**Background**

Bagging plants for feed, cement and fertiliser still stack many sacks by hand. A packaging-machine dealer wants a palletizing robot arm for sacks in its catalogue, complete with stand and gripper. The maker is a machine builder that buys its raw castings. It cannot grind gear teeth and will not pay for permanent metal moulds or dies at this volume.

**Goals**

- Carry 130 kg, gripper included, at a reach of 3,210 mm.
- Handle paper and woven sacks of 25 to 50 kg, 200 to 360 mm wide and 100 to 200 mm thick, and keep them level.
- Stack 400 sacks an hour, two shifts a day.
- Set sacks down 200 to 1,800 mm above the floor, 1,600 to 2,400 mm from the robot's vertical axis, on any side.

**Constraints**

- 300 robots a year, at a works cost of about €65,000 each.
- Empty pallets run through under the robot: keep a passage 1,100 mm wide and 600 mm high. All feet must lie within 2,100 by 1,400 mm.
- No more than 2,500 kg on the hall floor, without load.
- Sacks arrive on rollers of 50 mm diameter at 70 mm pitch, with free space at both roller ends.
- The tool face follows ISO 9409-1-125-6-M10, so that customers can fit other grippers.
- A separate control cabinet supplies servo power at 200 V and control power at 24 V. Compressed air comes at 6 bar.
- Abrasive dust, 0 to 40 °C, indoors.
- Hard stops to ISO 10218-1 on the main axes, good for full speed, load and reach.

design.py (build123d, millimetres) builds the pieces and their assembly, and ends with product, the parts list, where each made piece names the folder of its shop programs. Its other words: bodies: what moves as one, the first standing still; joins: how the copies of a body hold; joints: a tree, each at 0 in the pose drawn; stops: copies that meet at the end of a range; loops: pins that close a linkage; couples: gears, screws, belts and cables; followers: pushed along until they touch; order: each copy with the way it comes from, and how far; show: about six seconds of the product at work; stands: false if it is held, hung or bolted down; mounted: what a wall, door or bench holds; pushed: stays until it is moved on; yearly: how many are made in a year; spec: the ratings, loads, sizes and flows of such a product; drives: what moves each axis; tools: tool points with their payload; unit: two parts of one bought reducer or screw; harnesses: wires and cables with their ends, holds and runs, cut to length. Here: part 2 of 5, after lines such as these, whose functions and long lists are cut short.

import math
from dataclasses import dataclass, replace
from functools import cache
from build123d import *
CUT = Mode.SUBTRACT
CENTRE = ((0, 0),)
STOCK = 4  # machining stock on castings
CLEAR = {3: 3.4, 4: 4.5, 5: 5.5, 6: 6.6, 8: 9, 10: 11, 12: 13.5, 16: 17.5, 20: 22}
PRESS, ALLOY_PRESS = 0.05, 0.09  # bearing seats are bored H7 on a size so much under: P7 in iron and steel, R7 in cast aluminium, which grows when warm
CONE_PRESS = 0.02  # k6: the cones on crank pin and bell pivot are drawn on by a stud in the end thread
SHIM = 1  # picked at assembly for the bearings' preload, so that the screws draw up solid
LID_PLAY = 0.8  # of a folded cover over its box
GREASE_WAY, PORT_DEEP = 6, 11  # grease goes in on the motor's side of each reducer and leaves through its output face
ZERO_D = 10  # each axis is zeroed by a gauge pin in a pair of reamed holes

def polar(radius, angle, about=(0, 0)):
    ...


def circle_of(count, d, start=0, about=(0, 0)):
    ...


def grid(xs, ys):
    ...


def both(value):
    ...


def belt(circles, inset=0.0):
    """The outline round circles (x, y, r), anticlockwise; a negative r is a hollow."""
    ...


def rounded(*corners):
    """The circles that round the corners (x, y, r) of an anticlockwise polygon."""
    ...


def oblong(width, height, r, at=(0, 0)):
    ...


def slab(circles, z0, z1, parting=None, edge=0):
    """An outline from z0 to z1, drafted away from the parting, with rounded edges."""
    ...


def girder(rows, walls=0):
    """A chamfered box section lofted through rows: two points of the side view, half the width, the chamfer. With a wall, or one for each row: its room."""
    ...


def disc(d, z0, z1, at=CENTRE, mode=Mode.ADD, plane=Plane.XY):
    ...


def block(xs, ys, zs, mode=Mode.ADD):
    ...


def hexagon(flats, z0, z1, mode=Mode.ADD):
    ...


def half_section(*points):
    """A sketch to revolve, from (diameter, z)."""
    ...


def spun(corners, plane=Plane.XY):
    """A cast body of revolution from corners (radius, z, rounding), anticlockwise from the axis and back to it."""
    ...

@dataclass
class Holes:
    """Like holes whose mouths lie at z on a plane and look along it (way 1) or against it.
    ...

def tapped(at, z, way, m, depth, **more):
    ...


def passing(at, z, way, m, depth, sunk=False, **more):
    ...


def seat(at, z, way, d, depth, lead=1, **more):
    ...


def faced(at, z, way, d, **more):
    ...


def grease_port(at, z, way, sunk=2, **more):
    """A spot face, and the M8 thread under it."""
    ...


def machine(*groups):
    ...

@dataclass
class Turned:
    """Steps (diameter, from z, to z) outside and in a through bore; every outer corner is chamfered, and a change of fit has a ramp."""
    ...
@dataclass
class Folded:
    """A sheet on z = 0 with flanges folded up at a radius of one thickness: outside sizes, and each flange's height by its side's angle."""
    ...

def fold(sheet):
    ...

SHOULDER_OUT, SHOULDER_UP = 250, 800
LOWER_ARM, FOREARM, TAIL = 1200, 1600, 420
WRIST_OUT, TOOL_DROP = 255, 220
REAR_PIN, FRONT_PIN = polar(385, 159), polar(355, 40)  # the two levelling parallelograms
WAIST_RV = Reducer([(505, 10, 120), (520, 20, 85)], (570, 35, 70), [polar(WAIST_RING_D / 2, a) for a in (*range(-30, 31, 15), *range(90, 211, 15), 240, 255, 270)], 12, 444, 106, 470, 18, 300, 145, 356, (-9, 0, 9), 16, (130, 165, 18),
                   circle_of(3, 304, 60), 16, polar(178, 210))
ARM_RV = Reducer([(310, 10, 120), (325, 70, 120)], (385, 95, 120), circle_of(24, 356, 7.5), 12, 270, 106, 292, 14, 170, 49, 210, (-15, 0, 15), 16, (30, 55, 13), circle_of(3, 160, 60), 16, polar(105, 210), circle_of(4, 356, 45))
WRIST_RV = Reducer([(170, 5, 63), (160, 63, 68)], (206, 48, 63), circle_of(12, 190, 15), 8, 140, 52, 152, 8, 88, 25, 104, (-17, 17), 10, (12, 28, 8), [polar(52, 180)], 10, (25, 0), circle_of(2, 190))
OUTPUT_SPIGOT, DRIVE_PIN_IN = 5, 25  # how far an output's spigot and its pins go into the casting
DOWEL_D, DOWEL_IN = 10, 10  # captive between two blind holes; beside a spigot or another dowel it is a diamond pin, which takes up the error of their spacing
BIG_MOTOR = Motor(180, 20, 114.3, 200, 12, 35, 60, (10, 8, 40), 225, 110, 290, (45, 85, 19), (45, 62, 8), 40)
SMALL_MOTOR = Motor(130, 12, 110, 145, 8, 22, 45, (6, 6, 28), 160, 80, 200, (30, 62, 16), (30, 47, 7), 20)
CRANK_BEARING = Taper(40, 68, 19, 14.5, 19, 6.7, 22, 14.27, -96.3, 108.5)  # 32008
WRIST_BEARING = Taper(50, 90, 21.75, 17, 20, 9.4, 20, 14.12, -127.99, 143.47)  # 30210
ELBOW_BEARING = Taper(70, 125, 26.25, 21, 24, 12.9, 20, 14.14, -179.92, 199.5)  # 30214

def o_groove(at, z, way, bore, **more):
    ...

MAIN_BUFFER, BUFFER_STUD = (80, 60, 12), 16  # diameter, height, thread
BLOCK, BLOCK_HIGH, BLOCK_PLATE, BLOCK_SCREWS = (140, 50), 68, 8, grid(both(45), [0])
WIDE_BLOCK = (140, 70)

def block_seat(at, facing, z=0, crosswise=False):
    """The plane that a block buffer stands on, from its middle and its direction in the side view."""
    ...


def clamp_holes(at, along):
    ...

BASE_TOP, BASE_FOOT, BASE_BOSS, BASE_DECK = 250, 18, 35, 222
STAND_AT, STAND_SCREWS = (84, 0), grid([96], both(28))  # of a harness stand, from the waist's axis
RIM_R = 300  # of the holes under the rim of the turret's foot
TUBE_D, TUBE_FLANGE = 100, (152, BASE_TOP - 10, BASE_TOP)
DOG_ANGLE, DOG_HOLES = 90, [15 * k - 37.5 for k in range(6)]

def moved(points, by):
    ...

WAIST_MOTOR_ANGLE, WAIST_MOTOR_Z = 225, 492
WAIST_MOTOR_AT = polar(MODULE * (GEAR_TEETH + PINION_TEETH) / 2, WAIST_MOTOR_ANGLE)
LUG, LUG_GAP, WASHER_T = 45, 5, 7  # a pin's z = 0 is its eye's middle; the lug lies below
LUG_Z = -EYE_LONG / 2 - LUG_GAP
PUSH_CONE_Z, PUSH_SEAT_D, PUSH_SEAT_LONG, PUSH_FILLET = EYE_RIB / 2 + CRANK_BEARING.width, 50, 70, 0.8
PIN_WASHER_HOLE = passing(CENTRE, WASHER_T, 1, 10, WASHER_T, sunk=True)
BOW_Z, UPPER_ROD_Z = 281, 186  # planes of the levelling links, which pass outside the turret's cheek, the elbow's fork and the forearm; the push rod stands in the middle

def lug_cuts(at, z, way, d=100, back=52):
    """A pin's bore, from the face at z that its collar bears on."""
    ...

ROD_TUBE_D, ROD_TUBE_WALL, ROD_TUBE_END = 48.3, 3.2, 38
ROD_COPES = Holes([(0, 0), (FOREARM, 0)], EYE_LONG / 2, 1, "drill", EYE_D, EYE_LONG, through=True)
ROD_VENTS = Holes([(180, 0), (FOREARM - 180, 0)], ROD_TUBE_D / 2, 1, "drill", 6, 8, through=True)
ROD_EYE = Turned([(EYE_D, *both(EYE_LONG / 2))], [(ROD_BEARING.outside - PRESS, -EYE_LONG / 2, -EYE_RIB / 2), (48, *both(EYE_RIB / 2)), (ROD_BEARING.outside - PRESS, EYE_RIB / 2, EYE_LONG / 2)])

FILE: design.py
def make_upper_rod():
    with BuildPart() as tube:
        disc(ROD_TUBE_D, ROD_TUBE_END, FOREARM - ROD_TUBE_END, plane=Plane.YZ)
        disc(ROD_TUBE_D - 2 * ROD_TUBE_WALL, 0, FOREARM, mode=CUT, plane=Plane.YZ)
        machine(ROD_COPES, ROD_VENTS)
    return tube.part


def make_rod_eye():
    with BuildPart() as eye:
        revolve(ROD_EYE.section())
    return eye.part


# ---------------------------------------------------------------- turret, about the shoulder axis

WAIST = Plane((-SHOULDER_OUT, -SHOULDER_UP, 0), x_dir=(1, 0, 0), z_dir=(0, 1, 0))  # the base's underside
OUTPUT_Z, CHEEK_IN, CHEEK_PARTING = 160, 170, 184
CHEEK_OUT = OUTPUT_Z + ARM_RV.flange[1]
FOOT_Z, FOOT_TOP, FLOOR_Z = BASE_TOP + WAIST_RV.flange[2], 405, 484
FOOT = [(0, FOOT_Z - STOCK, 0), (315, FOOT_Z - STOCK, 0), (315, FOOT_TOP - 5, 0), (310, FOOT_TOP, 0), (258, FOOT_TOP, 0), (258, FLOOR_Z - 8, 0), (250, FLOOR_Z, 0), (0, FLOOR_Z, 0)]
GEAR_ROOM = [(0, FOOT_Z - STOCK, 0), (256, FOOT_Z - STOCK, 0), (256, 374, 0), (238, 390, 0), (238, 457, 0), (231, 464, 0), (48, 464, 0), (48, 520, 0), (0, 520, 0)]
FACET_ANGLE, FACET_OUT = 159, 222
FACET = Plane(polar(FACET_OUT, FACET_ANGLE), x_dir=polar(1, FACET_ANGLE + 90), z_dir=polar(1, FACET_ANGLE))  # seat of the link bracket
# Wide blends lead each cheek's bending into the floor behind it and into the front wall; on the left the crank's horn leaves less room
ROOT_BLEND, KNEE_BLENDS, KNEE_BLEND_X = 50, {1: 55, -1: 25}, (191, 211)
CHEEK = rounded((-222, -318, ROOT_BLEND), (-284, -318, 11), (-284, -357, 14), (160, -357, 30), (218, -228, 40), (218, 100, 40), (85, 214, 90), (-70, 214, 25), (-88, 245, 14), (-160, 245, 14),
                (-168, 193, 20), (-238, 10, 30), (-222, -70, 60))
# The floor rises at the front into a wall that joins the cheeks up to their knees; left of the middle it has a notch.
KNEE = -226
FLOOR = rounded((-120, -355, 6), (159, -355, 28), (216, KNEE, 5), (195, KNEE, 5), (150, -318, 20), (-120, -318, 6))
THROAT_NOTCH = oblong(64, 110, 14, (KNEE, -44))
NAME_PAD, NAME_PAD_WIDE = oblong(30, 50, 3, (180, -305)), 106  # on the front wall, for the rating plate
CHEEK_POCKET = rounded((-196, -300, 18), (146, -300, 18), (190, -215, 20), (190, 88, 20), (76, 188, 64), (-134, 188, 14), (-204, 6, 20), (-196, -70, 80))
EYE_SEATS = faced(grid([SHOULDER_OUT - 124], both(210)), SHOULDER_UP + 241, 1, 64, plane=WAIST)  # the lifting eyes' collars bear all round
EYE_BOLTS = tapped(EYE_SEATS.at, EYE_SEATS.z - STOCK, 1, 24, 41, plane=WAIST)
# Two block buffers stop the crank 1 degree past its ends: its arm meets one with the forearm up, its horn the other with the forearm down
CRANK_PARTING, CRANK_STOPS = -140, [((-305, -252), 97), ((90, -269), 75)]
CRANK_BUFFERS = [tapped(BLOCK_SCREWS, 0, 1, 8, 21, plane=block_seat(*stop, CRANK_PARTING)) for stop in CRANK_STOPS]
PLINTH_FOOT, PLINTH_HALF = FLOOR_Z - SHOULDER_UP - 10, BLOCK[1] / 2 + 2
PLINTHS = [rounded((rear, PLINTH_FOOT, 3), (front, PLINTH_FOOT, 3), (*polar(ahead, facing - 90, at), 3), (*polar(75, facing + 90, at), 3))
           for (at, facing), (rear, front, ahead) in zip(CRANK_STOPS, ((-382, -226, 75), (14, 160, 82)))]
# Behind that wall a shelf on a leg bears the wide block that meets the lower arm's bulkhead, 1 degree past its forward end
ARM_STOP, ARM_STOP_Z, SHELF_T = ((108, -250), 87), 58, 24
ARM_BUFFER = tapped(BLOCK_SCREWS, 0, 1, 8, SHELF_T, through=True, plane=block_seat(*ARM_STOP, ARM_STOP_Z))
SHELF = rounded((-74, -84, 3), (-54, -84, 3), (-54, -SHELF_T, 4), (78, -SHELF_T, 3), (88, 0, 3), (-74, 0, 3))
REAR_BUFFER = tapped([(75, -125)], 580, 1, 12, 20, plane=WAIST)  # under the heel of its hub, 4 degrees past its rear end
ZERO_R, ZERO_ANGLE = 226, 133  # the zeroing pins go through the cheeks into that heel and into the crank
FLOOR_CLAMP, CHEEK_CLAMP = (-200, 35), (-120, -265)
BRACKET_SCREWS, BRACKET_DOWELS = grid(both(58), (189, 235)), grid(both(58), [212])
WAIST_MOTOR_BOLTS, WAIST_MOTOR_CORE = moved(BIG_MOTOR.bolts, WAIST_MOTOR_AT), 106
WAIST_PORT = tapped([(-205, 105)], FLOOR_Z, 1, 8, 24, through=True, plane=WAIST)  # grease in
FOOT_SCREW_Z = FOOT_TOP - 10
WAIST_MOTOR_GROOVE = o_groove([WAIST_MOTOR_AT], WAIST_MOTOR_Z, 1, 132, plane=WAIST)
FOOT_PILOT, FOOT_CORD = WAIST_RV.case[1][0], 3
FOOT_GROOVE = Holes(CENTRE, FOOT_Z, -1, "groove", FOOT_PILOT + 8, 2.3, inner=FOOT_PILOT - 2, plane=WAIST)  # round the spigot, inside the bolts
TURRET_CUTS = [
    faced(CENTRE, FOOT_Z, -1, 640, inner=500, plane=WAIST),
    seat(CENTRE, FOOT_Z, -1, FOOT_PILOT, 18, FOOT_GROOVE.depth + 0.5, inner=500, plane=WAIST), FOOT_GROOVE,
    passing(WAIST_RV.ring, FOOT_Z, -1, 12, FOOT_SCREW_Z - FOOT_Z, plane=WAIST),
    tapped([polar(RIM_R, DOG_ANGLE + angle) for angle in DOG_HOLES], FOOT_Z, -1, 12, 24, plane=WAIST), Holes([(-RIM_R, 0)], FOOT_Z, -1, "ream", ZERO_D, FOOT_TOP - FOOT_Z, through=True, plane=WAIST),
    faced([WAIST_MOTOR_AT], WAIST_MOTOR_Z, 1, 232, plane=WAIST), faced(CENTRE, WAIST_MOTOR_Z, 1, 150, inner=90, plane=WAIST),
    faced([(STAND_SCREWS[0][0], 0)], WAIST_MOTOR_Z, 1, 124, plane=WAIST),
    Holes(WAIST_RV.ring, WAIST_MOTOR_Z + STOCK, 1, "flat", 20, WAIST_MOTOR_Z + STOCK - FOOT_SCREW_Z, plane=WAIST),
    seat([WAIST_MOTOR_AT], WAIST_MOTOR_Z, 1, BIG_MOTOR.spigot, 38, through=True, inner=WAIST_MOTOR_CORE, plane=WAIST), WAIST_MOTOR_GROOVE,
    tapped(WAIST_MOTOR_BOLTS, WAIST_MOTOR_Z, 1, 12, 18, plane=WAIST),
    seat(CENTRE, WAIST_MOTOR_Z, 1, 120, 12, inner=90, plane=WAIST), seat(CENTRE, WAIST_MOTOR_Z - 12, 1, TUBE_D + 4, 16, 0, through=True, inner=90, plane=WAIST),
    tapped(STAND_SCREWS, WAIST_MOTOR_Z, 1, 6, 14, plane=WAIST), tapped(clamp_holes(FLOOR_CLAMP, 0), FLOOR_Z, 1, 6, 12, plane=WAIST),
    WAIST_PORT, REAR_BUFFER,
    *[cut for way in (1, -1) for cut in (
        faced(CENTRE, way * CHEEK_OUT, way, 416, inner=310), seat(CENTRE, way * CHEEK_OUT, way, ARM_RV.case[1][0], 35, through=True, inner=310),
        tapped(ARM_RV.ring, way * CHEEK_OUT, way, 12, 27), tapped(ARM_RV.keepers, way * CHEEK_OUT, way, 8, 19), tapped(clamp_holes(CHEEK_CLAMP, 0), way * (CHEEK_OUT - 2), way, 6, 12),
        Holes([polar(ZERO_R, ZERO_ANGLE)], way * (CHEEK_OUT - 2), way, "ream", ZERO_D, CHEEK_OUT - 2 - CHEEK_IN, through=True),
        tapped([(37, -279), (-27, -260)], way * (CHEEK_OUT - 2), way, 12, 16))],  # the last two take the transport lock
    faced([(0, 212)], 0, 1, 190, plane=FACET), tapped(BRACKET_SCREWS, 0, 1, 12, 22, plane=FACET), Holes(BRACKET_DOWELS, 0, 1, "ream", DOWEL_D, DOWEL_IN, plane=FACET),
]


def waist_boss(at, d, top, foot=460):
    return Pos(WAIST.x_dir * at[0] + WAIST.y_dir * at[1]) * spun([(0, foot, 0), (d / 2, foot, 0), (d / 2, top, 0), (0, top, 0)], WAIST)


def gear_room():
    return spun(GEAR_ROOM, WAIST) + waist_boss(WAIST_MOTOR_AT, WAIST_MOTOR_CORE, WAIST_MOTOR_Z + 28, 440)


def cheek_pocket():
    with BuildPart() as pocket:
        add(slab(CHEEK_POCKET, CHEEK_IN - 20, CHEEK_IN + 50, 0))
        chamfer(pocket.faces().sort_by(Axis.Z)[-1].edges(), 6)
    return pocket.part


def reducer_core():
    return slab([(0, 0, ARM_RV.case[1][0] / 2 - STOCK + 1)], CHEEK_IN + 30, CHEEK_OUT + 50, 0)


def knee_blend(way, r):
    """The web in the corner between the front wall's top and a cheek; it runs out inside both."""
    corners = [(-1, 1, r), (-1, -r - 8, 4.5), (-11, -r - 8, 4.5), (-11, 20, 6), (r + 8, 20, 6), (r + 8, 1, 6)]
    outline = rounded(*[(KNEE + up, way * (CHEEK_IN + out), corner) for up, out, corner in corners[::-way]])
    return Plane.YZ.location * slab(outline, *KNEE_BLEND_X, edge=4)


@cache
def turret_casting():
    with BuildPart() as casting:
        add(slab(CHEEK, CHEEK_IN, CHEEK_OUT - 2, CHEEK_PARTING))
        chamfer(casting.faces().sort_by(Axis.Z)[0].edges(), 5)
        fillet(casting.faces().sort_by(Axis.Z)[-1].edges(), 10)
        add(slab([(0, 0, 205)], CHEEK_OUT - 20, CHEEK_OUT + STOCK, 0))
        add(cheek_pocket(), mode=CUT)
        add(reducer_core(), mode=CUT)
        mirror(about=Plane.XY)
        add(slab(FLOOR, *both(CHEEK_IN + 30)))
        add(Plane.YZ.location * slab(THROAT_NOTCH, 160, 230), mode=CUT)
        add([knee_blend(way, r) for way, r in KNEE_BLENDS.items()])
        add(slab(NAME_PAD, *both(NAME_PAD_WIDE / 2)))
        add(spun(FOOT, WAIST))
        for at, d in ((WAIST_MOTOR_AT, 228), ((0, 0), 146), ((STAND_SCREWS[0][0], 0), 120)):
            add(waist_boss(at, d, WAIST_MOTOR_Z + STOCK))
        add(waist_boss(REAR_BUFFER.at[0], 70, REAR_BUFFER.z, FLOOR_Z - 6))
        add(Pos(*ARM_STOP[0], ARM_STOP_Z) * Rot(0, 0, ARM_STOP[1] - 90) * slab(SHELF, *both(WIDE_BLOCK[1] / 2 + 4)))
        add([slab(plinth, CRANK_PARTING - PLINTH_HALF, CRANK_PARTING + PLINTH_HALF) for plinth in PLINTHS])
        add(gear_room(), mode=CUT)
    return casting.part


def make_turret():
    with BuildPart() as turret:
        add(turret_casting())
        machine(*TURRET_CUTS, EYE_SEATS, EYE_BOLTS, ARM_BUFFER, *CRANK_BUFFERS)
    return turret.part


# The link bracket lies along x from its seat on the right cheek.
BRACKET_PIN, BRACKET_FOOT = (math.hypot(*REAR_PIN) - FACET_OUT, 0), 22
BRACKET_FACE = BOW_Z + LUG_Z
BRACKET_MID = BRACKET_FACE - LUG / 2
BRACKET_HOLES = passing(BRACKET_SCREWS, BRACKET_FOOT, 1, 12, BRACKET_FOOT, plane=Plane.YZ)
BRACKET_CUTS = [*lug_cuts(BRACKET_PIN, BRACKET_FACE, 1, 92), faced([(0, 212)], 0, -1, 180, plane=Plane.YZ), BRACKET_HOLES,
                Holes(BRACKET_SCREWS, BRACKET_FOOT + STOCK, 1, "flat", 20, STOCK, plane=Plane.YZ), Holes(BRACKET_DOWELS, 0, -1, "ream", DOWEL_D, DOWEL_IN + 2, plane=Plane.YZ)]


def link_bracket_casting():
    with BuildPart() as casting:
        add(slab(oblong(BRACKET_FOOT + STOCK + 2, 150, 6, ((BRACKET_FOOT - STOCK + 2) / 2, 0)), 174, 250, BRACKET_MID, 3))
        add(slab([(14, -36, 8), (*BRACKET_PIN, 34), (14, 36, 8)], BRACKET_MID - 19, BRACKET_MID + 19, BRACKET_MID, 6))
        add(slab([(*BRACKET_PIN, 42)], BRACKET_FACE - LUG - STOCK, BRACKET_FACE + STOCK, BRACKET_MID, 6))
    return casting.part


def make_link_bracket():
    with BuildPart() as bracket:
        add(link_bracket_casting())
        machine(*BRACKET_CUTS)
    return bracket.part


# The motor plate lies with z = 0 on the reducer's flange.
PLATE_Z, PLATE_RING, PLATE_FACE, PLATE_SKIRT = OUTPUT_Z + ARM_RV.flange[2], 22, 65, 23
PLATE_SCREWS = Holes(ARM_RV.ring, PLATE_RING, 1, "flat", 20, 10)
PLATE_PORT = tapped([polar(138, 90)], PLATE_RING, 1, 8, 16, through=True)  # grease in
PLATE_MOTOR_SEAT = seat(CENTRE, PLATE_FACE, 1, BIG_MOTOR.spigot, 22, through=True, inner=100)
PLATE_GROOVES = [o_groove(CENTRE, 0, -1, 315), o_groove(CENTRE, PLATE_FACE, 1, 132)]
PLATE_CUTS = [
    faced(CENTRE, -PLATE_SKIRT, -1, 420, inner=370), seat(CENTRE, -PLATE_SKIRT, -1, ARM_RV.flange[0], PLATE_SKIRT, inner=290),
    faced(CENTRE, PLATE_FACE, 1, 252, inner=100), PLATE_MOTOR_SEAT, *PLATE_GROOVES,
    PLATE_SCREWS, passing(ARM_RV.ring, 0, -1, 12, PLATE_RING), tapped(BIG_MOTOR.bolts, PLATE_FACE, 1, 12, 20), PLATE_PORT,
]
PLATE_OUTSIDE = [(0, -PLATE_SKIRT - STOCK, 0), (206, -PLATE_SKIRT - STOCK, 0), (204, PLATE_RING, 6), (124, PLATE_RING, 5), (120, PLATE_FACE + STOCK, 6), (0, PLATE_FACE + STOCK, 0)]
PLATE_INSIDE = [(0, -PLATE_SKIRT - STOCK, 0), (189, -PLATE_SKIRT - STOCK, 0), (188, -STOCK, 3), (151, -STOCK, 0), (150, 7, 3), (84, 7, 10), (78, 45, 8), (53, 45, 0), (52, 100, 0), (0, 100, 0)]


def make_motor_plate():
    with BuildPart() as plate:
        add(spun(PLATE_OUTSIDE))
        add(spun(PLATE_INSIDE), mode=CUT)
        machine(*PLATE_CUTS)
    return plate.part


# Two stands hold the harness on the waist's axis, one over the cable tube and one under it
STAND = Folded(60, 80, 6, {180: 186})
STAND_CLAMPS, STAND_OFF = (140, 174), STAND_AT[0] - STAND.width / 2
STAND_HOLES = passing(moved(STAND_SCREWS, (-STAND_AT[0], 0)), STAND.t, 1, 6, STAND.t)
STAND_TAPS = tapped([p for up in STAND_CLAMPS for p in clamp_holes((0, up), 90)], 0, 1, 6, STAND.t, through=True, plane=STAND.wall(180))


def make_harness_stand():
    with BuildPart() as stand:
        fold(STAND)
        machine(STAND_HOLES, STAND_TAPS)
    return stand.part


# ---------------------------------------------------------------- lower arm: x from shoulder to elbow, y to the rear

ARM_WALL, FORK_IN, FORK_OUT = 8, 105, 160
ARM_ROWS = [((-15, -178), (-15, 150), 110, 25), ((220, -165), (220, 155), 110, 28), ((500, -162), (580, 124), 110, 28), ((760, -162), (830, 104), 110, 28),
            ((795, -162), (990, 108), 116, 28), ((803, -162), (998, 109), 132, 22), ((1030, -148), (1090, 112), 152, 20), ((LOWER_ARM, -103), (LOWER_ARM, 103), 153, 16)]
ARM_ROOM = [ARM_ROWS[0], *ARM_ROWS[1:4], ((815, -161), (1006, 108), 114, 28), ((845, -159), (1024, 109), 128, 26), ((1030, -148), (1090, 110), 131, 24), ((1100, -122), (1110, 104), 131, 24)]
# Inside, the walls thicken at the slot for the tail and toward the root, which an end wall and a bulkhead hold square against the waist's torque; core and conduit pass through their windows
ARM_WALLS = (14, 12, ARM_WALL, 10, 12, *[ARM_WALL] * 3)
ARM_BULKHEADS = [(-30, 5, oblong(110, 130, 40, (0, 48))), (160, 176, oblong(140, 104, 45, (-8, 8)))]  # from x, to x, window in y and z
HEEL_ANGLE = 135  # the arm's, from level, at which the heel lies on its buffer
HEEL_FACE = REAR_BUFFER.z + MAIN_BUFFER[1] - SHOULDER_UP
HEEL = rounded((-228, HEEL_FACE, 18), (-120, HEEL_FACE, 40), (20, -100, 20), (-60, 110, 20), (-150, 30, 30))
ELBOW = [(LOWER_ARM, 0)]
# A bridge across the fork's throat bears two block buffers: the forearm's belly meets one at 29 degrees between the arms, its tail the other at 151.
THROAT_STOPS, BRIDGE_T = [((998, -119), -55), ((975, -16), 65)], 18
THROAT_BUFFERS = [tapped(BLOCK_SCREWS, 0, 1, 8, BRIDGE_T, through=True, plane=block_seat(*stop, crosswise=True)) for stop in THROAT_STOPS]


def throat(k, along, under, r):
    """A corner of the side view, along buffer k's seat from front to rear, and under it."""
    at, facing = THROAT_STOPS[k]
    return (*polar(-under, facing, polar(along, facing + 90, at)), r)


BRIDGE = rounded(throat(0, -110, 0, 3), throat(0, 40, 0, 10), throat(1, -36, 0, 10), throat(1, 340, 0, 2), throat(1, 340, ARM_WALL, 2), throat(1, 70, ARM_WALL, 20), throat(1, 34, BRIDGE_T, 20),
                 throat(1, -26, BRIDGE_T, 8), throat(0, 24, BRIDGE_T, 8), throat(0, -110, BRIDGE_T, 3))
BRIDGE_WINDOW = oblong(130, 130, 40, (0, -150))  # for the core, in the web that runs on to the rear wall
ELBOW_GAP = rounded(throat(0, -110, 4, 10), (1380, -230, 10), (1380, 190, 10), (1060, 190, 10), throat(0, 76, 4, 10))
TAIL_SLOT = rounded(throat(1, 380, 4, 10), throat(1, 0, 4, 10), (1130, 15, 10), (1130, 185, 10))
# Left of the push rod's right side the rear wall lies deeper, so that rod and crank stay clear until those buffers are used up
SCOOP, SCOOP_SIDE, SCOOP_WALL = rounded((-70, 120, 10), (240, 120, 100), (345, 99, 100), (440, 99, 100), (650, 123, 10), (650, 220, 10), (-70, 220, 10)), 40, 11
HUB_D, HUB_O_RING = 300, 243
ARM_EXIT, ARM_EXIT_D, ARM_EXIT_WALL = (330, -30), 60, 14  # where the harness comes out
ARM_CLAMPS, ARM_CLAMP_Z, HUB_CLAMP, HUB_IN = [(560, -20), (950, -20)], -162, (-48, 0), 101
ELBOW_SCREWS = circle_of(6, 116)
PATTERN_PAD = oblong(32, 84, 6, (286, 22))  # on the right wall, for the foundry's number


def hub_cuts(way, drain):
    z = way * OUTPUT_Z
    bolts, dowels, outlet = ([(x, way * y) for x, y in places] for places in (ARM_RV.bolts, ARM_RV.dowels, [ARM_RV.outlet]))
    return [faced(CENTRE, z + way * OUTPUT_SPIGOT, way, HUB_D + 4, inner=255), seat(CENTRE, z + way * OUTPUT_SPIGOT, way, ARM_RV.output_d, OUTPUT_SPIGOT, inner=100), o_groove(CENTRE, z, way, HUB_O_RING),
            tapped(bolts, z, way, 16, 28), Holes(dowels, z, way, "ream", ARM_RV.dowel_d, DRIVE_PIN_IN), Holes(outlet, z, way, "drill", GREASE_WAY, abs(z - drain[1].z) - PORT_DEEP), *drain]


def hub_dish(way):
    """The as-cast hollow in the face that meets a reducer."""
    dish = spun([(0, OUTPUT_Z - 18, 0), (52, OUTPUT_Z - 18, 8), (58, OUTPUT_Z + STOCK, 0), (130, OUTPUT_Z + STOCK, 0), (132, OUTPUT_Z + 20, 0), (0, OUTPUT_Z + 20, 0)])
    return dish if way > 0 else Rot(180, 0, 0) * dish


ARM_DRAIN = grease_port(ARM_RV.outlet, HUB_IN, -1)
ARM_CUTS = [
    *hub_cuts(1, ARM_DRAIN), Holes([polar(ZERO_R, 80)], OUTPUT_Z, 1, "ream", ZERO_D, 15),
    *[cut for way in (1, -1) for cut in (faced(ELBOW, way * FORK_OUT, way, 170), seat(ELBOW, way * FORK_OUT, way, 90, FORK_OUT - FORK_IN, through=True))],
    tapped(moved(ELBOW_SCREWS, ELBOW[0]), FORK_OUT, 1, 8, 20),
    seat([ARM_EXIT], -110, -1, ARM_EXIT_D, ARM_EXIT_WALL, 0, through=True),
    tapped([p for at in ARM_CLAMPS for p in clamp_holes(at, 0)], ARM_CLAMP_Z, -1, 6, 12), tapped(clamp_holes(HUB_CLAMP, 0), HUB_IN, -1, 6, 12),
]


@cache
def lower_arm_body():
    with BuildPart() as body:
        add(girder(ARM_ROWS))
        add(slab(SCOOP, -FORK_OUT, SCOOP_SIDE, edge=6), mode=CUT)
        add(slab([(*ELBOW[0], 108)], *both(FORK_OUT - 3), 0, 14))
        add(slab([(*ELBOW[0], 84)], *both(FORK_OUT + STOCK), 0))
        for at in ARM_CLAMPS:
            add(slab(oblong(40, 88, 14, at), ARM_CLAMP_Z, -104, 0, 4))
        add(slab(PATTERN_PAD, 104, 113, 0, 2))
    return body.part


def lower_arm_hub(z0=HUB_IN):
    with BuildPart() as hub:
        add(slab([(0, 0, HUB_D / 2 + 3)], 0, OUTPUT_Z + OUTPUT_SPIGOT + STOCK, 0, 6))
        add(Rot(0, 0, -HEEL_ANGLE) * slab(HEEL, z0, OUTPUT_Z, z0, 6))
        add(hub_dish(1), mode=CUT)
        split(bisect_by=Plane.XY.offset(z0))
    return hub.part


@cache
def lower_arm_room():
    with BuildPart() as room:
        add(slab(ELBOW_GAP, *both(FORK_IN + 20), 0, 6))
        add([slab([(*ELBOW[0], 70)], *sorted((way * FORK_IN, way * FORK_OUT)), way * FORK_OUT, 4) for way in (1, -1)], mode=CUT)
        add(girder(ARM_ROOM, ARM_WALLS))
        add(slab([(x, y, r + SCOOP_WALL) for x, y, r in SCOOP], -FORK_OUT, SCOOP_SIDE + SCOOP_WALL, edge=6 + SCOOP_WALL), mode=CUT)
        add(slab([(*ARM_EXIT, ARM_EXIT_D / 2 + 12)], -110, ARM_EXIT_WALL - 110), mode=CUT)
        for x0, x1, window in ARM_BULKHEADS:
            block((x0, x1), both(HUB_D), both(HUB_D), CUT)
            add(Plane.YZ.location * slab(window, x0 - 12, x1 + 12))
        add(slab(TAIL_SLOT, *both(FORK_IN - 6), 0, 6))
        add(slab(BRIDGE, *both(FORK_OUT)), mode=CUT)
        add(THROAT_BUFFERS[1].plane.location * slab(BRIDGE_WINDOW, *both(BRIDGE_T)))
    return room.part


@cache
def lower_arm_casting():
    with BuildPart() as casting:
        add(lower_arm_body())
        add(lower_arm_room(), mode=CUT)
        add(lower_arm_hub())
    return casting.part


def make_lower_arm():
    with BuildPart() as arm:
        add(lower_arm_casting())
        machine(*ARM_CUTS, *THROAT_BUFFERS)
    return arm.part


# ---------------------------------------------------------------- crank: x from the shoulder axis to the push rod

CRANK_PIN, CRANK_IN, CRANK_OUT = (TAIL, 0), -117, -164
HORN_ANGLE, HORN = -77, rounded((-10, -130, 10), (72, -168, 30), (232, -168, 8), (236, -140, 14), (110, 40, 10))  # its straight side meets the forearm-down buffer
CRANK_DRAIN = grease_port((ARM_RV.outlet[0], -ARM_RV.outlet[1]), CRANK_IN, 1, 5)
CRANK_CUTS = [*hub_cuts(-1, CRANK_DRAIN), Holes([(ZERO_R, 0)], CRANK_OUT, -1, "ream", ZERO_D, 12), faced([CRANK_PIN], LUG_Z, 1, 100),
              seat([CRANK_PIN], LUG_Z, 1, PUSH_SEAT_D, PUSH_SEAT_LONG, through=True), seat([CRANK_PIN], CRANK_OUT, -1, 66, LUG_Z - PUSH_SEAT_LONG - CRANK_OUT, 0)]
CRANK_WEB, CRANK_EDGE, BOSS_BLEND = [(0, 0, HUB_D / 2 + 2), (*CRANK_PIN, 62)], 6, 25  # the pin's boss blends into the web as far as its rounded edge
CRANK_BOSS = [(0, CRANK_PARTING, 0), (80, CRANK_PARTING, 0), (80, CRANK_IN, 0), (48, CRANK_IN, BOSS_BLEND), (46, LUG_Z + STOCK, 6), (0, LUG_Z + STOCK, 0)]


def crank_casting():
    with BuildPart() as casting:
        add(slab(CRANK_WEB, CRANK_OUT, CRANK_IN, CRANK_PARTING, CRANK_EDGE))
        add(slab([(0, 0, HUB_D / 2)], -OUTPUT_Z - OUTPUT_SPIGOT - STOCK, CRANK_PARTING, CRANK_PARTING, 3))
        add(Rot(0, 0, HORN_ANGLE) * slab(HORN, CRANK_OUT, CRANK_IN, CRANK_PARTING, 3))
        add(Pos(CRANK_PIN) * spun(CRANK_BOSS) & slab([(x, y, r - CRANK_EDGE) for x, y, r in CRANK_WEB], CRANK_OUT, 0, CRANK_OUT))
        add(hub_dish(-1), mode=CUT)
    return casting.part


def make_crank():
    with BuildPart() as crank:
        add(crank_casting())
        machine(*CRANK_CUTS)
    return crank.part


# ---------------------------------------------------------------- forearm: x from elbow to wrist

FOREARM_WALL, HUB_HALF, NOSE_IN, NOSE_OUT, TAIL_IN, TAIL_OUT = 9, 100, 68, 104, -LUG_Z, 96

FOREARM_ROWS = [((-335, -25), (-404, 152), 92, 16), ((-265, -38), (-326, 221), 92, 20), ((-190, -50), (-220, 281), 92, 24), ((-100, -60), (-100, 326), 92, 24), ((0, -60), (0, 349), 92, 24),
                ((115, 35), (110, 362), 92, 24), ((190, 76), (190, 366), 92, 24), ((290, 93), (300, 365), 92, 24), ((545, 66), (545, 358), 92, 24),
                ((810, 36), (810, 318), 92, 24), ((1080, 2), (1080, 256), 92, 24), ((1290, -24), (1290, 178), 88, 16), ((1480, -52), (1480, 81), 98, 15), ((FOREARM, -63), (FOREARM, 63), 99, 14)]
FOREARM_ROOM = [((-318, -28), (-385, 169), 92, 17), *FOREARM_ROWS[1:-3], ((1195, -12), (1195, 212), 89, 20), ((1275, -22), (1255, 52), 75, 16), ((1560, -58), (1560, 14), 75, 16)]
# Inside, the walls thicken toward the tail, which the push rod's gap and the window leave open against twisting; the gap has wide corners
FOREARM_WALLS, TAIL_GAP_CORNER = (15, 15, 15, 12, *[FOREARM_WALL] * 10), 25
NOSE = [(FOREARM, 0)]
NOSE_GAP = rounded((1512, -140, 10), (1740, -140, 10), (1740, 260, 10), (1225, 260, 10), (1270, 50, 25), (1512, 20, 20))  # the wrist's motor dips into it when the forearm hangs
NECK_PAD = rounded((30, 70, 30), (128, 140, 70), (178, 272, 12), (150, 280, 12), (52, 190, 40), (-15, 95, 15))
TAIL_PIN, TAIL_SCREWS = (-TAIL, 0), circle_of(4, 74, 45)
TAIL_CHEEKS = [(*TAIL_PIN, 54), (-325, 12, 20), (-345, 128, 20), (-384, 110, 22)]
TAIL_GAP = rounded((-540, -120, 30), (-170, -120, 30), (-270, 20, 30), (-300, 136, 30), (-540, 136, 30))
CORE_WINDOW = rounded((-252, 5, 12), (-125, 70, 30), (-10, 232, 10), (-218, 152, 25), (-256, 60, 40))  # in the right wall
HAND_HOLES, HAND_HOLE_D, FOREARM_SIDE = [(500, 212), (960, 150)], 100, -92  # the core stands on these
HAND_SCREWS = circle_of(4, 122, 45)
FOREARM_CLAMPS, FOREARM_CLAMP_Z = [((320, 205), 0), ((760, 180), -8), ((1260, 85), -14)], -101
# Two pads on the belly meet the buffers in the lower arm's throat: the middle of each face, and its slope. Inside, a rib leads the blow into the side walls
STOP_PADS, STOP_PAD, PAD_RIB = [((224, 74), 10, 76), ((-189, -54), 0, 62)], (22, 72), oblong(16, 70, 7, (0, 47))
BACK_HOLE = tapped(CENTRE, 0, 1, 10, FOREARM_WALL + 3, through=True, plane=Plane((390, 363, 0), x_dir=(1, 0, 0), z_dir=(0, 1, 0)))  # for the user's fittings
WRIST_SCREWS = circle_of(6, 92)
ELBOW_CONE = HUB_HALF - 12  # the cones' backs; the seals lie outside them
ELBOW_CUP = ELBOW_CONE - ELBOW_BEARING.width
FOREARM_CUTS = [
    *[cut for way in (1, -1) for cut in (
        faced(CENTRE, way * HUB_HALF, way, 208), seat(CENTRE, way * HUB_HALF, way, ELBOW_BEARING.outside - ALLOY_PRESS, HUB_HALF - ELBOW_CUP, inner=100),
        faced(NOSE, way * NOSE_OUT, way, 142), seat(NOSE, way * NOSE_OUT, way, 65, NOSE_OUT - NOSE_IN, through=True),
        faced([TAIL_PIN], way * TAIL_OUT, way, 98), seat([TAIL_PIN], way * TAIL_OUT, way, 55, TAIL_OUT - TAIL_IN, through=True))],
    tapped(moved(TAIL_SCREWS, TAIL_PIN), TAIL_OUT, 1, 6, 15), tapped(moved(WRIST_SCREWS, NOSE[0]), NOSE_OUT, 1, 8, 22),
    tapped([p for at in HAND_HOLES for p in moved(HAND_SCREWS, at)], FOREARM_SIDE, -1, 6, FOREARM_WALL, through=True),
    tapped([p for at, along in FOREARM_CLAMPS for p in clamp_holes(at, along)], FOREARM_CLAMP_Z, -1, 6, 12), BACK_HOLE,
]


def stop_pads():
    thick, half = STOP_PAD
    return [Pos(at) * Rot(0, 0, slope) * slab(oblong(long, thick, 5, (0, thick / 2)), *both(half), 0) for at, slope, long in STOP_PADS]


@cache
def forearm_body():
    with BuildPart() as body:
        add(girder(FOREARM_ROWS))
        add(slab(NECK_PAD, *both(HUB_HALF + 1), 0, 4))
        add(slab([(0, 0, 100)], *both(HUB_HALF + STOCK), 0, 6))
        add(slab([(*NOSE[0], 69)], *both(NOSE_OUT + STOCK), 0, 6))
        add(slab(TAIL_CHEEKS, *both(TAIL_OUT - 5), 0, 6))
        add(slab([(*TAIL_PIN, 49)], *both(TAIL_OUT + STOCK), 0, 3))
        for at, along in FOREARM_CLAMPS:
            add(Pos(at) * Rot(0, 0, along) * slab(oblong(36, 84, 12), FOREARM_CLAMP_Z, -84, 0, 3))
        add(stop_pads())
    return body.part


@cache
def forearm_room():
    with BuildPart() as room:
        add(slab(TAIL_GAP, *both(NOSE_IN), 0, TAIL_GAP_CORNER))
        add([slab([(*TAIL_PIN, 42)], *sorted((way * TAIL_IN, way * TAIL_OUT)), way * TAIL_OUT, 4) for way in (1, -1)], mode=CUT)
        add(girder(FOREARM_ROOM, FOREARM_WALLS))
        add(slab(CORE_WINDOW, -FOREARM_SIDE - 20, 50 - FOREARM_SIDE, 0))
        add(slab([(0, 0, 89)], *both(HUB_HALF), 0), mode=CUT)
        add(stop_pads(), mode=CUT)
        add([Pos(at) * Rot(0, 0, slope) * slab(PAD_RIB, *both(HUB_HALF)) for at, slope, _ in STOP_PADS], mode=CUT)
        add(slab(NOSE_GAP, *both(NOSE_IN), 0, 6))
        for at in HAND_HOLES:
            add(slab([(*at, HAND_HOLE_D / 2)], FOREARM_SIDE - 50, FOREARM_SIDE + 20, 0))
    return room.part


def hub_core():
    return slab([(0, 0, 54)], *both(HUB_HALF + 50), 0)


@cache
def forearm_casting():
    with BuildPart() as casting:
        add(forearm_body())
        add([forearm_room(), hub_core()], mode=CUT)
    return casting.part


def make_forearm():
    with BuildPart() as arm:
        add(forearm_casting())
        machine(*FOREARM_CUTS)
    return arm.part


COVER_T = 2


def make_hand_hole_cover():
    with BuildPart() as cover:
        disc(142, 0, COVER_T)
        disc(CLEAR[6], 0, COVER_T, HAND_SCREWS, CUT)
    return cover.part


# ---------------------------------------------------------------- bell crank, about the elbow axis, as it stands

BELL_IN, BELL_OUT, BELL_HUB = UPPER_ROD_Z - LUG_Z, BRACKET_FACE - 2, (178, 250)
BELL_MID = (BELL_IN + BELL_OUT) / 2
BELL = [(0, 0, 80), (*FRONT_PIN, 44), (*polar(125, 101.5), -30), (*REAR_PIN, 43)]
BELL_CUPS = (210.75, 215.25)  # the backs of the cups
BELL_CAP_SCREWS = circle_of(4, 110, 45)
BELL_CUTS = [
    faced(CENTRE, BELL_HUB[1], 1, 146), seat(CENTRE, BELL_HUB[1], 1, WRIST_BEARING.outside - ALLOY_PRESS, BELL_HUB[1] - BELL_CUPS[1]),
    seat(CENTRE, BELL_CUPS[1], 1, 80, BELL_CUPS[1] - BELL_CUPS[0], 0, through=True), tapped(BELL_CAP_SCREWS, BELL_HUB[1], 1, 6, 15),
    faced(CENTRE, BELL_HUB[0], -1, 146), seat(CENTRE, BELL_HUB[0], -1, WRIST_BEARING.outside - ALLOY_PRESS, BELL_CUPS[0] - BELL_HUB[0]),
    *lug_cuts(REAR_PIN, BRACKET_FACE, 1), *lug_cuts(FRONT_PIN, BELL_IN, -1),
]


def bell_crank_casting():
    with BuildPart() as casting:
        add(slab(BELL, BELL_IN + 1, BELL_OUT, BELL_MID, 6))
        add(slab([(0, 0, 70)], BELL_MID, BELL_HUB[1] + STOCK, BELL_MID, 6))
        add(slab([(0, 0, 63)], BELL_HUB[0] - STOCK, BELL_MID, BELL_MID, 6))  # slimmer where the upper rod swings by
        add(slab([(*REAR_PIN, 46)], BRACKET_FACE - LUG - STOCK, BRACKET_FACE + STOCK, BELL_MID, 6))
        add(slab([(*FRONT_PIN, 36)], BELL_IN - STOCK, BELL_IN + LUG + STOCK, BELL_MID, 6))
    return casting.part


def make_bell_crank():
    with BuildPart() as crank:
        add(bell_crank_casting())
        machine(*BELL_CUTS)
    return crank.part


# Elbow, wrist and tail shafts: a flange is screwed to the right cheek; a sleeve through the left one preloads the cones.
CONE_SLIDE = 0.02
BELL_CONES = (BELL_CUPS[0] - WRIST_BEARING.width, BELL_CUPS[1] + WRIST_BEARING.width)
ELBOW_FLANGE, ELBOW_END = FORK_OUT + 12, -134
ELBOW_SHAFT = Turned([(ELBOW_BEARING.bore - CONE_SLIDE, ELBOW_END, ELBOW_CUP), (ELBOW_BEARING.bore, ELBOW_CUP, ELBOW_CONE), (89.98, ELBOW_CONE, FORK_OUT), (140, FORK_OUT, ELBOW_FLANGE),
                      (65, ELBOW_FLANGE, BELL_CONES[0]), (WRIST_BEARING.bore + CONE_PRESS, BELL_CONES[0], BELL_CONES[1] - SHIM)])
ELBOW_SHAFT_HOLES = [passing(ELBOW_SCREWS, ELBOW_FLANGE, 1, 8, 12, sunk=True), tapped(CENTRE, ELBOW_END, -1, 16, 35), tapped(CENTRE, BELL_CONES[1] - SHIM, 1, 10, 21)]
ELBOW_SLEEVE = Turned([(140, -ELBOW_FLANGE, -FORK_OUT - 1), (89.98, -FORK_OUT - 1, -ELBOW_CONE)], [(26, -ELBOW_FLANGE, -155), (CLEAR[16], -155, ELBOW_END - SHIM), (70.03, ELBOW_END - SHIM, -ELBOW_CONE)])
TAIL_FLANGE, TAIL_END = TAIL_OUT + 8, -76
TAIL_SHAFT = Turned([(CRANK_BEARING.bore - CONE_SLIDE, TAIL_END, 0), (CRANK_BEARING.bore, 0, PUSH_CONE_Z), (50, PUSH_CONE_Z, TAIL_IN), (54.98, TAIL_IN, TAIL_OUT), (92, TAIL_OUT, TAIL_FLANGE)])
TAIL_SHAFT_HOLES = [passing(TAIL_SCREWS, TAIL_FLANGE, 1, 6, 8, sunk=True), tapped(CENTRE, TAIL_END, -1, 10, 21)]
TAIL_SLEEVE = Turned([(72, -TAIL_FLANGE, -TAIL_OUT - 1), (54.98, -TAIL_OUT - 1, -TAIL_IN), (50, -TAIL_IN, -PUSH_CONE_Z)], [(26, -TAIL_FLANGE, -92), (CLEAR[10], -92, TAIL_END - SHIM), (40.02, TAIL_END - SHIM, -PUSH_CONE_Z)])
LARGE_WASHER = Turned([(63, 0, WASHER_T)], edge=0.5)
BELL_CAP = Turned([(89.9, -3, 0), (130, 0, 8)], edge=1)
BELL_CAP_HOLES = passing(BELL_CAP_SCREWS, 8, 1, 6, 8, sunk=True)
TONGUE, WRIST_FLANGE, WRIST_END = 64, NOSE_OUT + 12, -81
WRIST_CONE = TONGUE - 11
WRIST_CUP = WRIST_CONE - WRIST_BEARING.width
WRIST_SHAFT = Turned([(WRIST_BEARING.bore - CONE_SLIDE, WRIST_END, WRIST_CUP), (WRIST_BEARING.bore, WRIST_CUP, WRIST_CONE), (64.98, WRIST_CONE, NOSE_OUT), (118, NOSE_OUT, WRIST_FLANGE)])
WRIST_SHAFT_HOLES = [passing(WRIST_SCREWS, WRIST_FLANGE, 1, 8, 12, sunk=True), tapped(CENTRE, WRIST_END, -1, 16, 35)]
WRIST_SLEEVE = Turned([(118, -WRIST_FLANGE, -NOSE_OUT - 1), (64.98, -NOSE_OUT - 1, -WRIST_CONE)], [(26, -WRIST_FLANGE, -99), (CLEAR[16], -99, WRIST_END - SHIM), (50.03, WRIST_END - SHIM, -WRIST_CONE)])


def make_elbow_shaft():
    with BuildPart() as shaft:
        revolve(ELBOW_SHAFT.section())
        machine(*ELBOW_SHAFT_HOLES)
    return shaft.part


def make_elbow_sleeve():
    with BuildPart() as sleeve:
        revolve(ELBOW_SLEEVE.section())
    return sleeve.part


def make_tail_shaft():
    with BuildPart() as shaft:
        revolve(TAIL_SHAFT.section())
        machine(*TAIL_SHAFT_HOLES)
    return shaft.part


def make_tail_sleeve():
    with BuildPart() as sleeve:
        revolve(TAIL_SLEEVE.section())
    return sleeve.part


def make_large_washer():
    with BuildPart() as washer:
        revolve(LARGE_WASHER.section())
        machine(PIN_WASHER_HOLE)
    return washer.part


def make_bell_cap():
    with BuildPart() as cap:
        revolve(BELL_CAP.section())
        machine(BELL_CAP_HOLES)
    return cap.part


def make_wrist_shaft():
    with BuildPart() as shaft:
        revolve(WRIST_SHAFT.section())
        machine(*WRIST_SHAFT_HOLES)
    return shaft.part


def make_wrist_sleeve():
    with BuildPart() as sleeve:
        revolve(WRIST_SLEEVE.section())
    return sleeve.part


# ---------------------------------------------------------------- wrist, about its pivot; the drive goes in from below

OUTPUT_DROP = 112
DRIVE = Plane((WRIST_OUT, -OUTPUT_DROP, 0), x_dir=(1, 0, 0), z_dir=(0, 1, 0))  # the reducer's output face
ADAPTER_Z, ADAPTER_SEAT, WRIST_MOTOR_Z = WRIST_RV.flange[2], 77, 112
BARREL = [(0, STOCK, 0), (116, STOCK, 0), (116, 172, 6), (0, 172, 0)]
BARREL_ROOM = [(0, -60, 0), (99, -60, 0), (99, ADAPTER_SEAT - STOCK, 3), (81, ADAPTER_SEAT - STOCK, 0), (81, 108, 0), (100, 112, 6), (100, 240, 0), (0, 240, 0)]
TONGUE_ROWS = [((0, -57), (0, 57), 60, 12), ((85, -68), (150, 58), 62, 12), ((165, -100), (190, 57), 84, 12), ((225, -104), (225, 56), 108, 12)]
TONGUE_POCKET = oblong(56, 150, 16, (98, 25))
LUG_FACE = UPPER_ROD_Z + LUG_Z
LUG_IN, LUG_OUT, LUG_PARTING = 103, 136, 112
WRIST_LUG = [*rounded((100, -40, 10), (215, -100, 20), (322, -100, 14), (322, 60, 100), (296, 245, 10))[1:4], (*FRONT_PIN, 41), (150, 112, -48), (150, 30, 30)]
# The flange's zeroing pin goes in from the rear, through a lug under the barrel, so far below the reducer's output face
ZERO_DROP, ZERO_LUG_X, ZERO_LUG_LONG = 20, WRIST_OUT - 124, 24
ZERO_LUG = oblong(ZERO_LUG_LONG, 76, 5, (ZERO_LUG_X, 25 - OUTPUT_DROP - ZERO_DROP))
BOX_SEAT = Plane((WRIST_OUT + 118, 15, 0), x_dir=(0, 0, -1), z_dir=(1, 0, 0))
BOX_SCREWS = grid(both(26), (-40, 20))
WRIST_CUTS = [
    *[cut for way in (1, -1) for cut in (faced(CENTRE, way * TONGUE, way, 130), seat(CENTRE, way * TONGUE, way, WRIST_BEARING.outside - ALLOY_PRESS, TONGUE - WRIST_CUP, inner=70))],
    *lug_cuts(FRONT_PIN, LUG_FACE, 1),
    seat(CENTRE, STOCK, -1, WRIST_RV.flange[0], ADAPTER_SEAT - STOCK, inner=155, plane=DRIVE),
    seat(CENTRE, ADAPTER_SEAT, -1, 170, 34, through=True, inner=155, plane=DRIVE), tapped(WRIST_RV.ring, ADAPTER_SEAT, -1, 8, 20, plane=DRIVE),
    tapped(BOX_SCREWS, 0, 1, 6, 12, plane=BOX_SEAT), Holes([(-OUTPUT_DROP - ZERO_DROP, 0)], ZERO_LUG_X - ZERO_LUG_LONG / 2, -1, "ream", ZERO_D, ZERO_LUG_LONG, through=True, plane=Plane.YZ),
]


def tongue_core():
    return slab([(0, 0, 39)], *both(TONGUE + 40), 0)


@cache
def wrist_casting():
    with BuildPart() as casting:
        add(spun(BARREL, DRIVE))
        add(girder(TONGUE_ROWS))
        add(slab([(0, 0, 62)], *both(TONGUE + STOCK), 0, 6))
        add(slab(WRIST_LUG, LUG_IN, LUG_OUT, LUG_PARTING, 6))
        add(slab(oblong(130, 150, 14, (250, -20)), 60, LUG_PARTING - 1, 0))
        add(slab([(*FRONT_PIN, 44)], LUG_FACE - LUG - STOCK, LUG_FACE + STOCK, LUG_PARTING, 6))
        add(BOX_SEAT.location * slab(oblong(76, 86, 10, (0, -10)), -20, 0))
        add(slab(ZERO_LUG, *both(15), 0, 3))
        add(slab(TONGUE_POCKET, *both(42), edge=10), mode=CUT)
        add(spun(BARREL_ROOM, DRIVE), mode=CUT)
        add(tongue_core(), mode=CUT)
    return casting.part


def make_wrist_housing():
    with BuildPart() as housing:
        add(wrist_casting())
        machine(*WRIST_CUTS)
    return housing.part


ADAPTER_FLOOR = WRIST_RV.case[1][2] + 1  # of the recess that centres the adapter on the reducer's spigot
MOTOR_ADAPTER = Turned([(205, ADAPTER_Z, ADAPTER_SEAT), (169, ADAPTER_SEAT, WRIST_MOTOR_Z)],
                       [(WRIST_RV.case[1][0], ADAPTER_Z, ADAPTER_FLOOR), (52, ADAPTER_FLOOR, WRIST_MOTOR_Z - 10), (SMALL_MOTOR.spigot, WRIST_MOTOR_Z - 10, WRIST_MOTOR_Z)])
ADAPTER_GROOVES = [o_groove(CENTRE, ADAPTER_Z, -1, 165), o_groove(CENTRE, WRIST_MOTOR_Z, 1, 115)]
ADAPTER_PORT = tapped([(0, -73)], WRIST_MOTOR_Z, 1, 8, 12)  # grease in
ADAPTER_KEEPERS = passing(WRIST_RV.keepers, ADAPTER_SEAT, 1, 5, ADAPTER_SEAT - ADAPTER_Z, sunk=True)
MOTOR_ADAPTER_HOLES = [*ADAPTER_GROOVES, passing(WRIST_RV.ring, ADAPTER_Z, -1, 8, ADAPTER_SEAT - ADAPTER_Z), tapped(SMALL_MOTOR.bolts, WRIST_MOTOR_Z, 1, 8, 22),
                       ADAPTER_KEEPERS, ADAPTER_PORT, Holes(ADAPTER_PORT.at, ADAPTER_FLOOR, -1, "drill", GREASE_WAY, 30)]
# The tool face, z = 0, is ISO 9409-1-125-6-M10.
FLANGE_LONG, TOOL_SCREWS, TOOL_DOWEL, TOOL_PILOT = TOOL_DROP - OUTPUT_DROP, circle_of(6, 125), [polar(62.5, 30)], 80
TOOL_FLANGE = Turned([(160, 0, 22), (136, 22, FLANGE_LONG), (WRIST_RV.input_bearing[1] - 0.02, FLANGE_LONG, FLANGE_LONG + 6)], [(TOOL_PILOT, 0, 8), (72, 8, 80), (16, 80, FLANGE_LONG + 6)])
FLANGE_GROOVE = o_groove(CENTRE, FLANGE_LONG, 1, 75)
FLANGE_SCREWS = Holes(WRIST_RV.bolts, 0, -1, "flat", 17, FLANGE_LONG - 29)
NECK_R, FLANGE_DRAIN_Z = TOOL_FLANGE.outside[1][0] / 2, FLANGE_LONG - 15
FLANGE_DRAIN = grease_port((0, FLANGE_DRAIN_Z), NECK_R, 1, 4.5, plane=Plane.YZ)
TOOL_FLANGE_HOLES = [FLANGE_SCREWS, passing(WRIST_RV.bolts, FLANGE_SCREWS.depth, -1, 10, 29), tapped(TOOL_SCREWS, 0, -1, 10, 19), Holes(TOOL_DOWEL, 0, -1, "ream", DOWEL_D, DOWEL_IN + 2),
                     FLANGE_GROOVE, Holes(WRIST_RV.dowels, FLANGE_LONG, 1, "ream", DOWEL_D, DOWEL_IN), Holes([WRIST_RV.outlet], FLANGE_LONG, 1, "drill", GREASE_WAY, 19), *FLANGE_DRAIN,
                     Holes(FLANGE_DRAIN[1].at, FLANGE_DRAIN[1].z, 1, "drill", GREASE_WAY - 1, FLANGE_DRAIN[1].z - WRIST_RV.outlet[0], plane=Plane.YZ),
                     Holes([(0, FLANGE_LONG - ZERO_DROP)], -NECK_R, -1, "ream", ZERO_D, 10, plane=Plane.YZ)]


def make_motor_adapter():
    with BuildPart() as adapter:
        revolve(MOTOR_ADAPTER.section())
        machine(*MOTOR_ADAPTER_HOLES)
    return adapter.part


def make_tool_flange():
    with BuildPart() as flange:
        revolve(TOOL_FLANGE.section())
        machine(*TOOL_FLANGE_HOLES)
    return flange.part


# Junction box: x to the robot's left, y up, z forward from its seat
BOX_DEEP, BOX_T = 80, 1.5
BOX = Folded(216, 138, BOX_T, dict.fromkeys((0, 90, 180, 270), BOX_DEEP), BOX_T - 0.1)  # the corners meet edge to edge; their seam sealer is left out
BOX_EARTH, BOX_RING_Z, BOX_GASKET_T = (60, -35), 7.4, 2  # the earth wire's ring lies between two nuts
BOX_LID = Folded(BOX.width + 2 * BOX_T + LID_PLAY, BOX.height + 2 * BOX_T + LID_PLAY, BOX_T, dict.fromkeys((0, 90, 180, 270), 20))
LID_SCREW_DOWN, PILOT_D = 12, 2.7
BOX_PORTS = [Holes([(along, 34)], 0, 1, "drill", d, BOX_T, plane=BOX.wall(side)) for side, along, d in ((0, 25, 42), (90, 62, 24), (270, -10, 28))]  # arm, motor, tool
BOX_HOLES = [*BOX_PORTS, passing(BOX_SCREWS, BOX_T, 1, 6, BOX_T),
             *[Holes(grid(both(52), [BOX_DEEP + 2 * BOX_T - LID_SCREW_DOWN]), 0, 1, "drill", PILOT_D, BOX_T, plane=BOX.wall(side)) for side in (0, 180)], passing([BOX_EARTH], 0, -1, 6, BOX_T)]
BOX_LID_HOLES = [Holes(grid(both(52), [LID_SCREW_DOWN]), 0, 1, "drill", 4, BOX_T, plane=BOX_LID.wall(side)) for side in (0, 180)]
# A bracket under two of the box's screws holds the socket and the union of the tool loop
PLUG_BRACKET, PLUG_BRACKET_AT = Folded(22, 88, BOX_T, {0: 54}), (26, -4)
TOOL_UNION_AT, TOOL_SOCKET_AT = (29, 25), (29, 44)  # on its wall
TOOL_SOCKET_WINDOW = oblong(19.4, 7.4, 0.3, TOOL_SOCKET_AT)  # Micro-Fit 2x6
PLUG_BRACKET_HOLES = [passing(moved(BOX_SCREWS[2:], [-v for v in PLUG_BRACKET_AT]), BOX_T, 1, 6, BOX_T), Holes([TOOL_UNION_AT], 0, 1, "drill", 16.5, BOX_T, plane=PLUG_BRACKET.wall(0))]


def make_plug_bracket():
    with BuildPart() as bracket:
        fold(PLUG_BRACKET)
        add(PLUG_BRACKET.wall(0).location * slab(TOOL_SOCKET_WINDOW, -BOX_T, 0), mode=CUT)
        machine(*PLUG_BRACKET_HOLES)
    return bracket.part


def make_junction_box():
    with BuildPart() as box:
        fold(BOX)
        machine(*BOX_HOLES)
    return box.part


def make_junction_lid():
    with BuildPart() as lid:
        fold(BOX_LID)
        machine(*BOX_LID_HOLES)
    return lid.part


def make_junction_gasket():
    with BuildPart() as gasket:  # stuck into the lid; the box's rim squeezes it by a quarter
        extrude(belt(oblong(BOX.width - 1, BOX.height - 1, 1)), BOX_GASKET_T)
        extrude(belt(oblong(BOX.width - 21, BOX.height - 21, 4)), BOX_GASKET_T, mode=CUT)
    return gasket.part


def make_tapping_screw():
    with BuildPart() as screw:
        revolve(half_section((0, -9.5), (0.7, -9.5), (3.5, -6.7), (3.5, 0), (6.6, 0), (6.6, 1.7), (4.5, 2.9), (0, 2.9)))
        hexagon(2, 1.4, 2.9, CUT)
    return screw.part


# ---------------------------------------------------------------- gripper: z = 0 at the tool face, y along the sack

DECK, DECK_T, DECK_CORNER = (370, 560), 20, 12
RAIL_LONG, RAIL_WIDE, RAIL_HIGH, RAIL_Y = 880, 40, 80, 260
RAIL_Z, RAIL_UNDER = -DECK_T - RAIL_HIGH / 2, -DECK_T - RAIL_HIGH
SLOT_LIP, NUT_NOSE, RAIL_PORTS = 4.5, 4, grid([0], both(20))
STAYS, STAY_D, RAIL_SLOT = (-395, -335, 375), 20, (160, 270)
END_PLATE_T = 8
PIVOT_X, PIVOT_Z, FORK_OPEN = 190, -215, 45
DECK_SCREWS = passing(grid((-165, -55, 55, 165), both(RAIL_Y)), 0, 1, 8, DECK_T)
DECK_SLOT, DECK_SLOT_WIDE, WASHER_8 = DECK[1] / 2 - RAIL_Y, 10, (8.4, 16, 1.6)  # the screws lie in slots that are open to the edge
PRESS_SCREWS = Holes(grid([0], both(50)), 0, 1, "flat", 14.5, 9)
DECK_WINDOWS = [oblong(280, 110, 25, (0, y)) for y in both(165)]
DECK_CLAMP = (-162, -120)
DECK_CUTS = [seat(CENTRE, 0, 1, TOOL_PILOT, 6), Holes(TOOL_DOWEL, 0, 1, "ream", 10, 10), passing(TOOL_SCREWS, 0, 1, 10, DECK_T),
             PRESS_SCREWS, passing(PRESS_SCREWS.at, -PRESS_SCREWS.depth, 1, 8, DECK_T - PRESS_SCREWS.depth), tapped(clamp_holes(DECK_CLAMP, 0), 0, 1, 6, DECK_T, through=True)]
PILOT_RING = Turned([(TOOL_PILOT - 0.15, 0, 13.8)], [(60, 0, 13.8)])


def make_gripper_deck():
    with BuildPart() as deck:
        add(slab(oblong(*DECK, DECK_CORNER), -DECK_T, 0))
        add([slab(window, -DECK_T, 0) for window in DECK_WINDOWS], mode=CUT)
        with BuildSketch():
            with Locations(*[(x, math.copysign(DECK[1] / 2, y)) for x, y in DECK_SCREWS.at]):
                SlotCenterToCenter(2 * DECK_SLOT, DECK_SLOT_WIDE, rotation=90)
        extrude(amount=-DECK_T, mode=CUT)
        machine(*DECK_CUTS)
    return deck.part


def make_pilot_ring():
    with BuildPart() as ring:
        revolve(PILOT_RING.section())
    return ring.part


def rail_section():
    """A 40 x 80 profile with six slots of 8."""
    slot = [(4.1, 1), (4.1, -SLOT_LIP), (9, -SLOT_LIP), (9, -7.5), (4.5, -12.2)]
    with BuildSketch() as section:
        Rectangle(RAIL_WIDE, RAIL_HIGH)
        chamfer(section.vertices(), 2)
        with Locations(*[Pos(x, y) * Rot(0, 0, turn) * Pos(0, RAIL_WIDE / 2) for x, y in RAIL_PORTS for turn in (90, 270, 0 if y > 0 else 180)]):
            Polygon(*[(-x, y) for x, y in slot], *slot[::-1], align=None, mode=CUT)
        Rectangle(33, 15, mode=CUT)
        with Locations(*RAIL_PORTS):
            Circle(3.4, mode=CUT)
    return section.sketch


RAIL_HOLES = [passing([(x, 0) for x in STAYS], RAIL_WIDE / 2, 1, 8, RAIL_WIDE, plane=Plane.XZ), *[tapped(RAIL_PORTS, way * RAIL_LONG / 2, way, 8, 22, through=True, plane=Plane.YZ) for way in (1, -1)]]
RAIL_SLOT_WIDE = 10


def make_gripper_rail():
    with BuildPart() as rail:
        extrude(Plane.YZ * rail_section(), RAIL_LONG / 2, both=True)
        machine(*RAIL_HOLES)
        with BuildSketch(Plane.XZ):  # takes a further stay where the sacks need one
            with Locations((sum(RAIL_SLOT) / 2, 0)):
                SlotCenterToCenter(RAIL_SLOT[1] - RAIL_SLOT[0], RAIL_SLOT_WIDE)
        extrude(amount=RAIL_WIDE, both=True, mode=CUT)
    return rail.part


END_SCREWS = passing([(y, z) for y in both(RAIL_Y) for _, z in RAIL_PORTS], END_PLATE_T, 1, 8, END_PLATE_T)
STAY_HALF = RAIL_Y - RAIL_WIDE / 2
STAY_TAPS = [tapped(CENTRE, way * STAY_HALF, way, 8, 24) for way in (1, -1)]


def make_end_plate():
    with BuildPart() as plate:
        extrude(belt(oblong(2 * RAIL_Y + RAIL_WIDE, RAIL_HIGH, 3)), END_PLATE_T)
        machine(END_SCREWS)
    return plate.part


def make_frame_stay():
    with BuildPart() as stay:
        disc(STAY_D, *both(STAY_HALF))
        machine(*STAY_TAPS)
    return stay.part


def make_slot_nut():
    with BuildPart() as nut:
        with BuildSketch(Plane.YZ):
            Polygon((-6.8, 0), (-6.8, -3), (-4.2, -6.5), (4.2, -6.5), (6.8, -3), (6.8, 0), align=None)
        extrude(amount=11, both=True)
        block(both(11), both(3.9), (0, NUT_NOSE))
        disc(8, -7, NUT_NOSE, mode=CUT)
    return nut.part


# A hanger carries a fork's bearing; z = 0 is its inner face.
HANGER_T, HANGER_TOP, HANGER_FOOT = 30, RAIL_UNDER - PIVOT_Z, 20
HANGER = [(0, 0, 34), *rounded((34, 0, 1), (34, HANGER_TOP - HANGER_FOOT, 9), (62, HANGER_TOP - HANGER_FOOT, 2), (62, HANGER_TOP, 2), (-62, HANGER_TOP, 2),
                               (-62, HANGER_TOP - HANGER_FOOT, 2), (-34, HANGER_TOP - HANGER_FOOT, 9), (-34, 0, 1))[1:-1]]
FORK_BEARING, FORK_RACE, FORK_PRESS = (25, 47, 12), 32, 0.03  # 6005, in an N7 seat
HANGER_SCREWS = passing(grid(both(50), [HANGER_T / 2]), HANGER_FOOT - HANGER_TOP, 1, 8, HANGER_FOOT, plane=Plane.XZ)
HANGER_CUTS = [seat(CENTRE, 0, -1, FORK_BEARING[1] - FORK_PRESS, FORK_BEARING[2], 0.5), seat(CENTRE, FORK_BEARING[2], -1, 41, HANGER_T - FORK_BEARING[2], 0, through=True)]


def make_hanger():
    with BuildPart() as hanger:
        extrude(belt(HANGER), HANGER_T)
        machine(*HANGER_CUTS, HANGER_SCREWS)
    return hanger.part
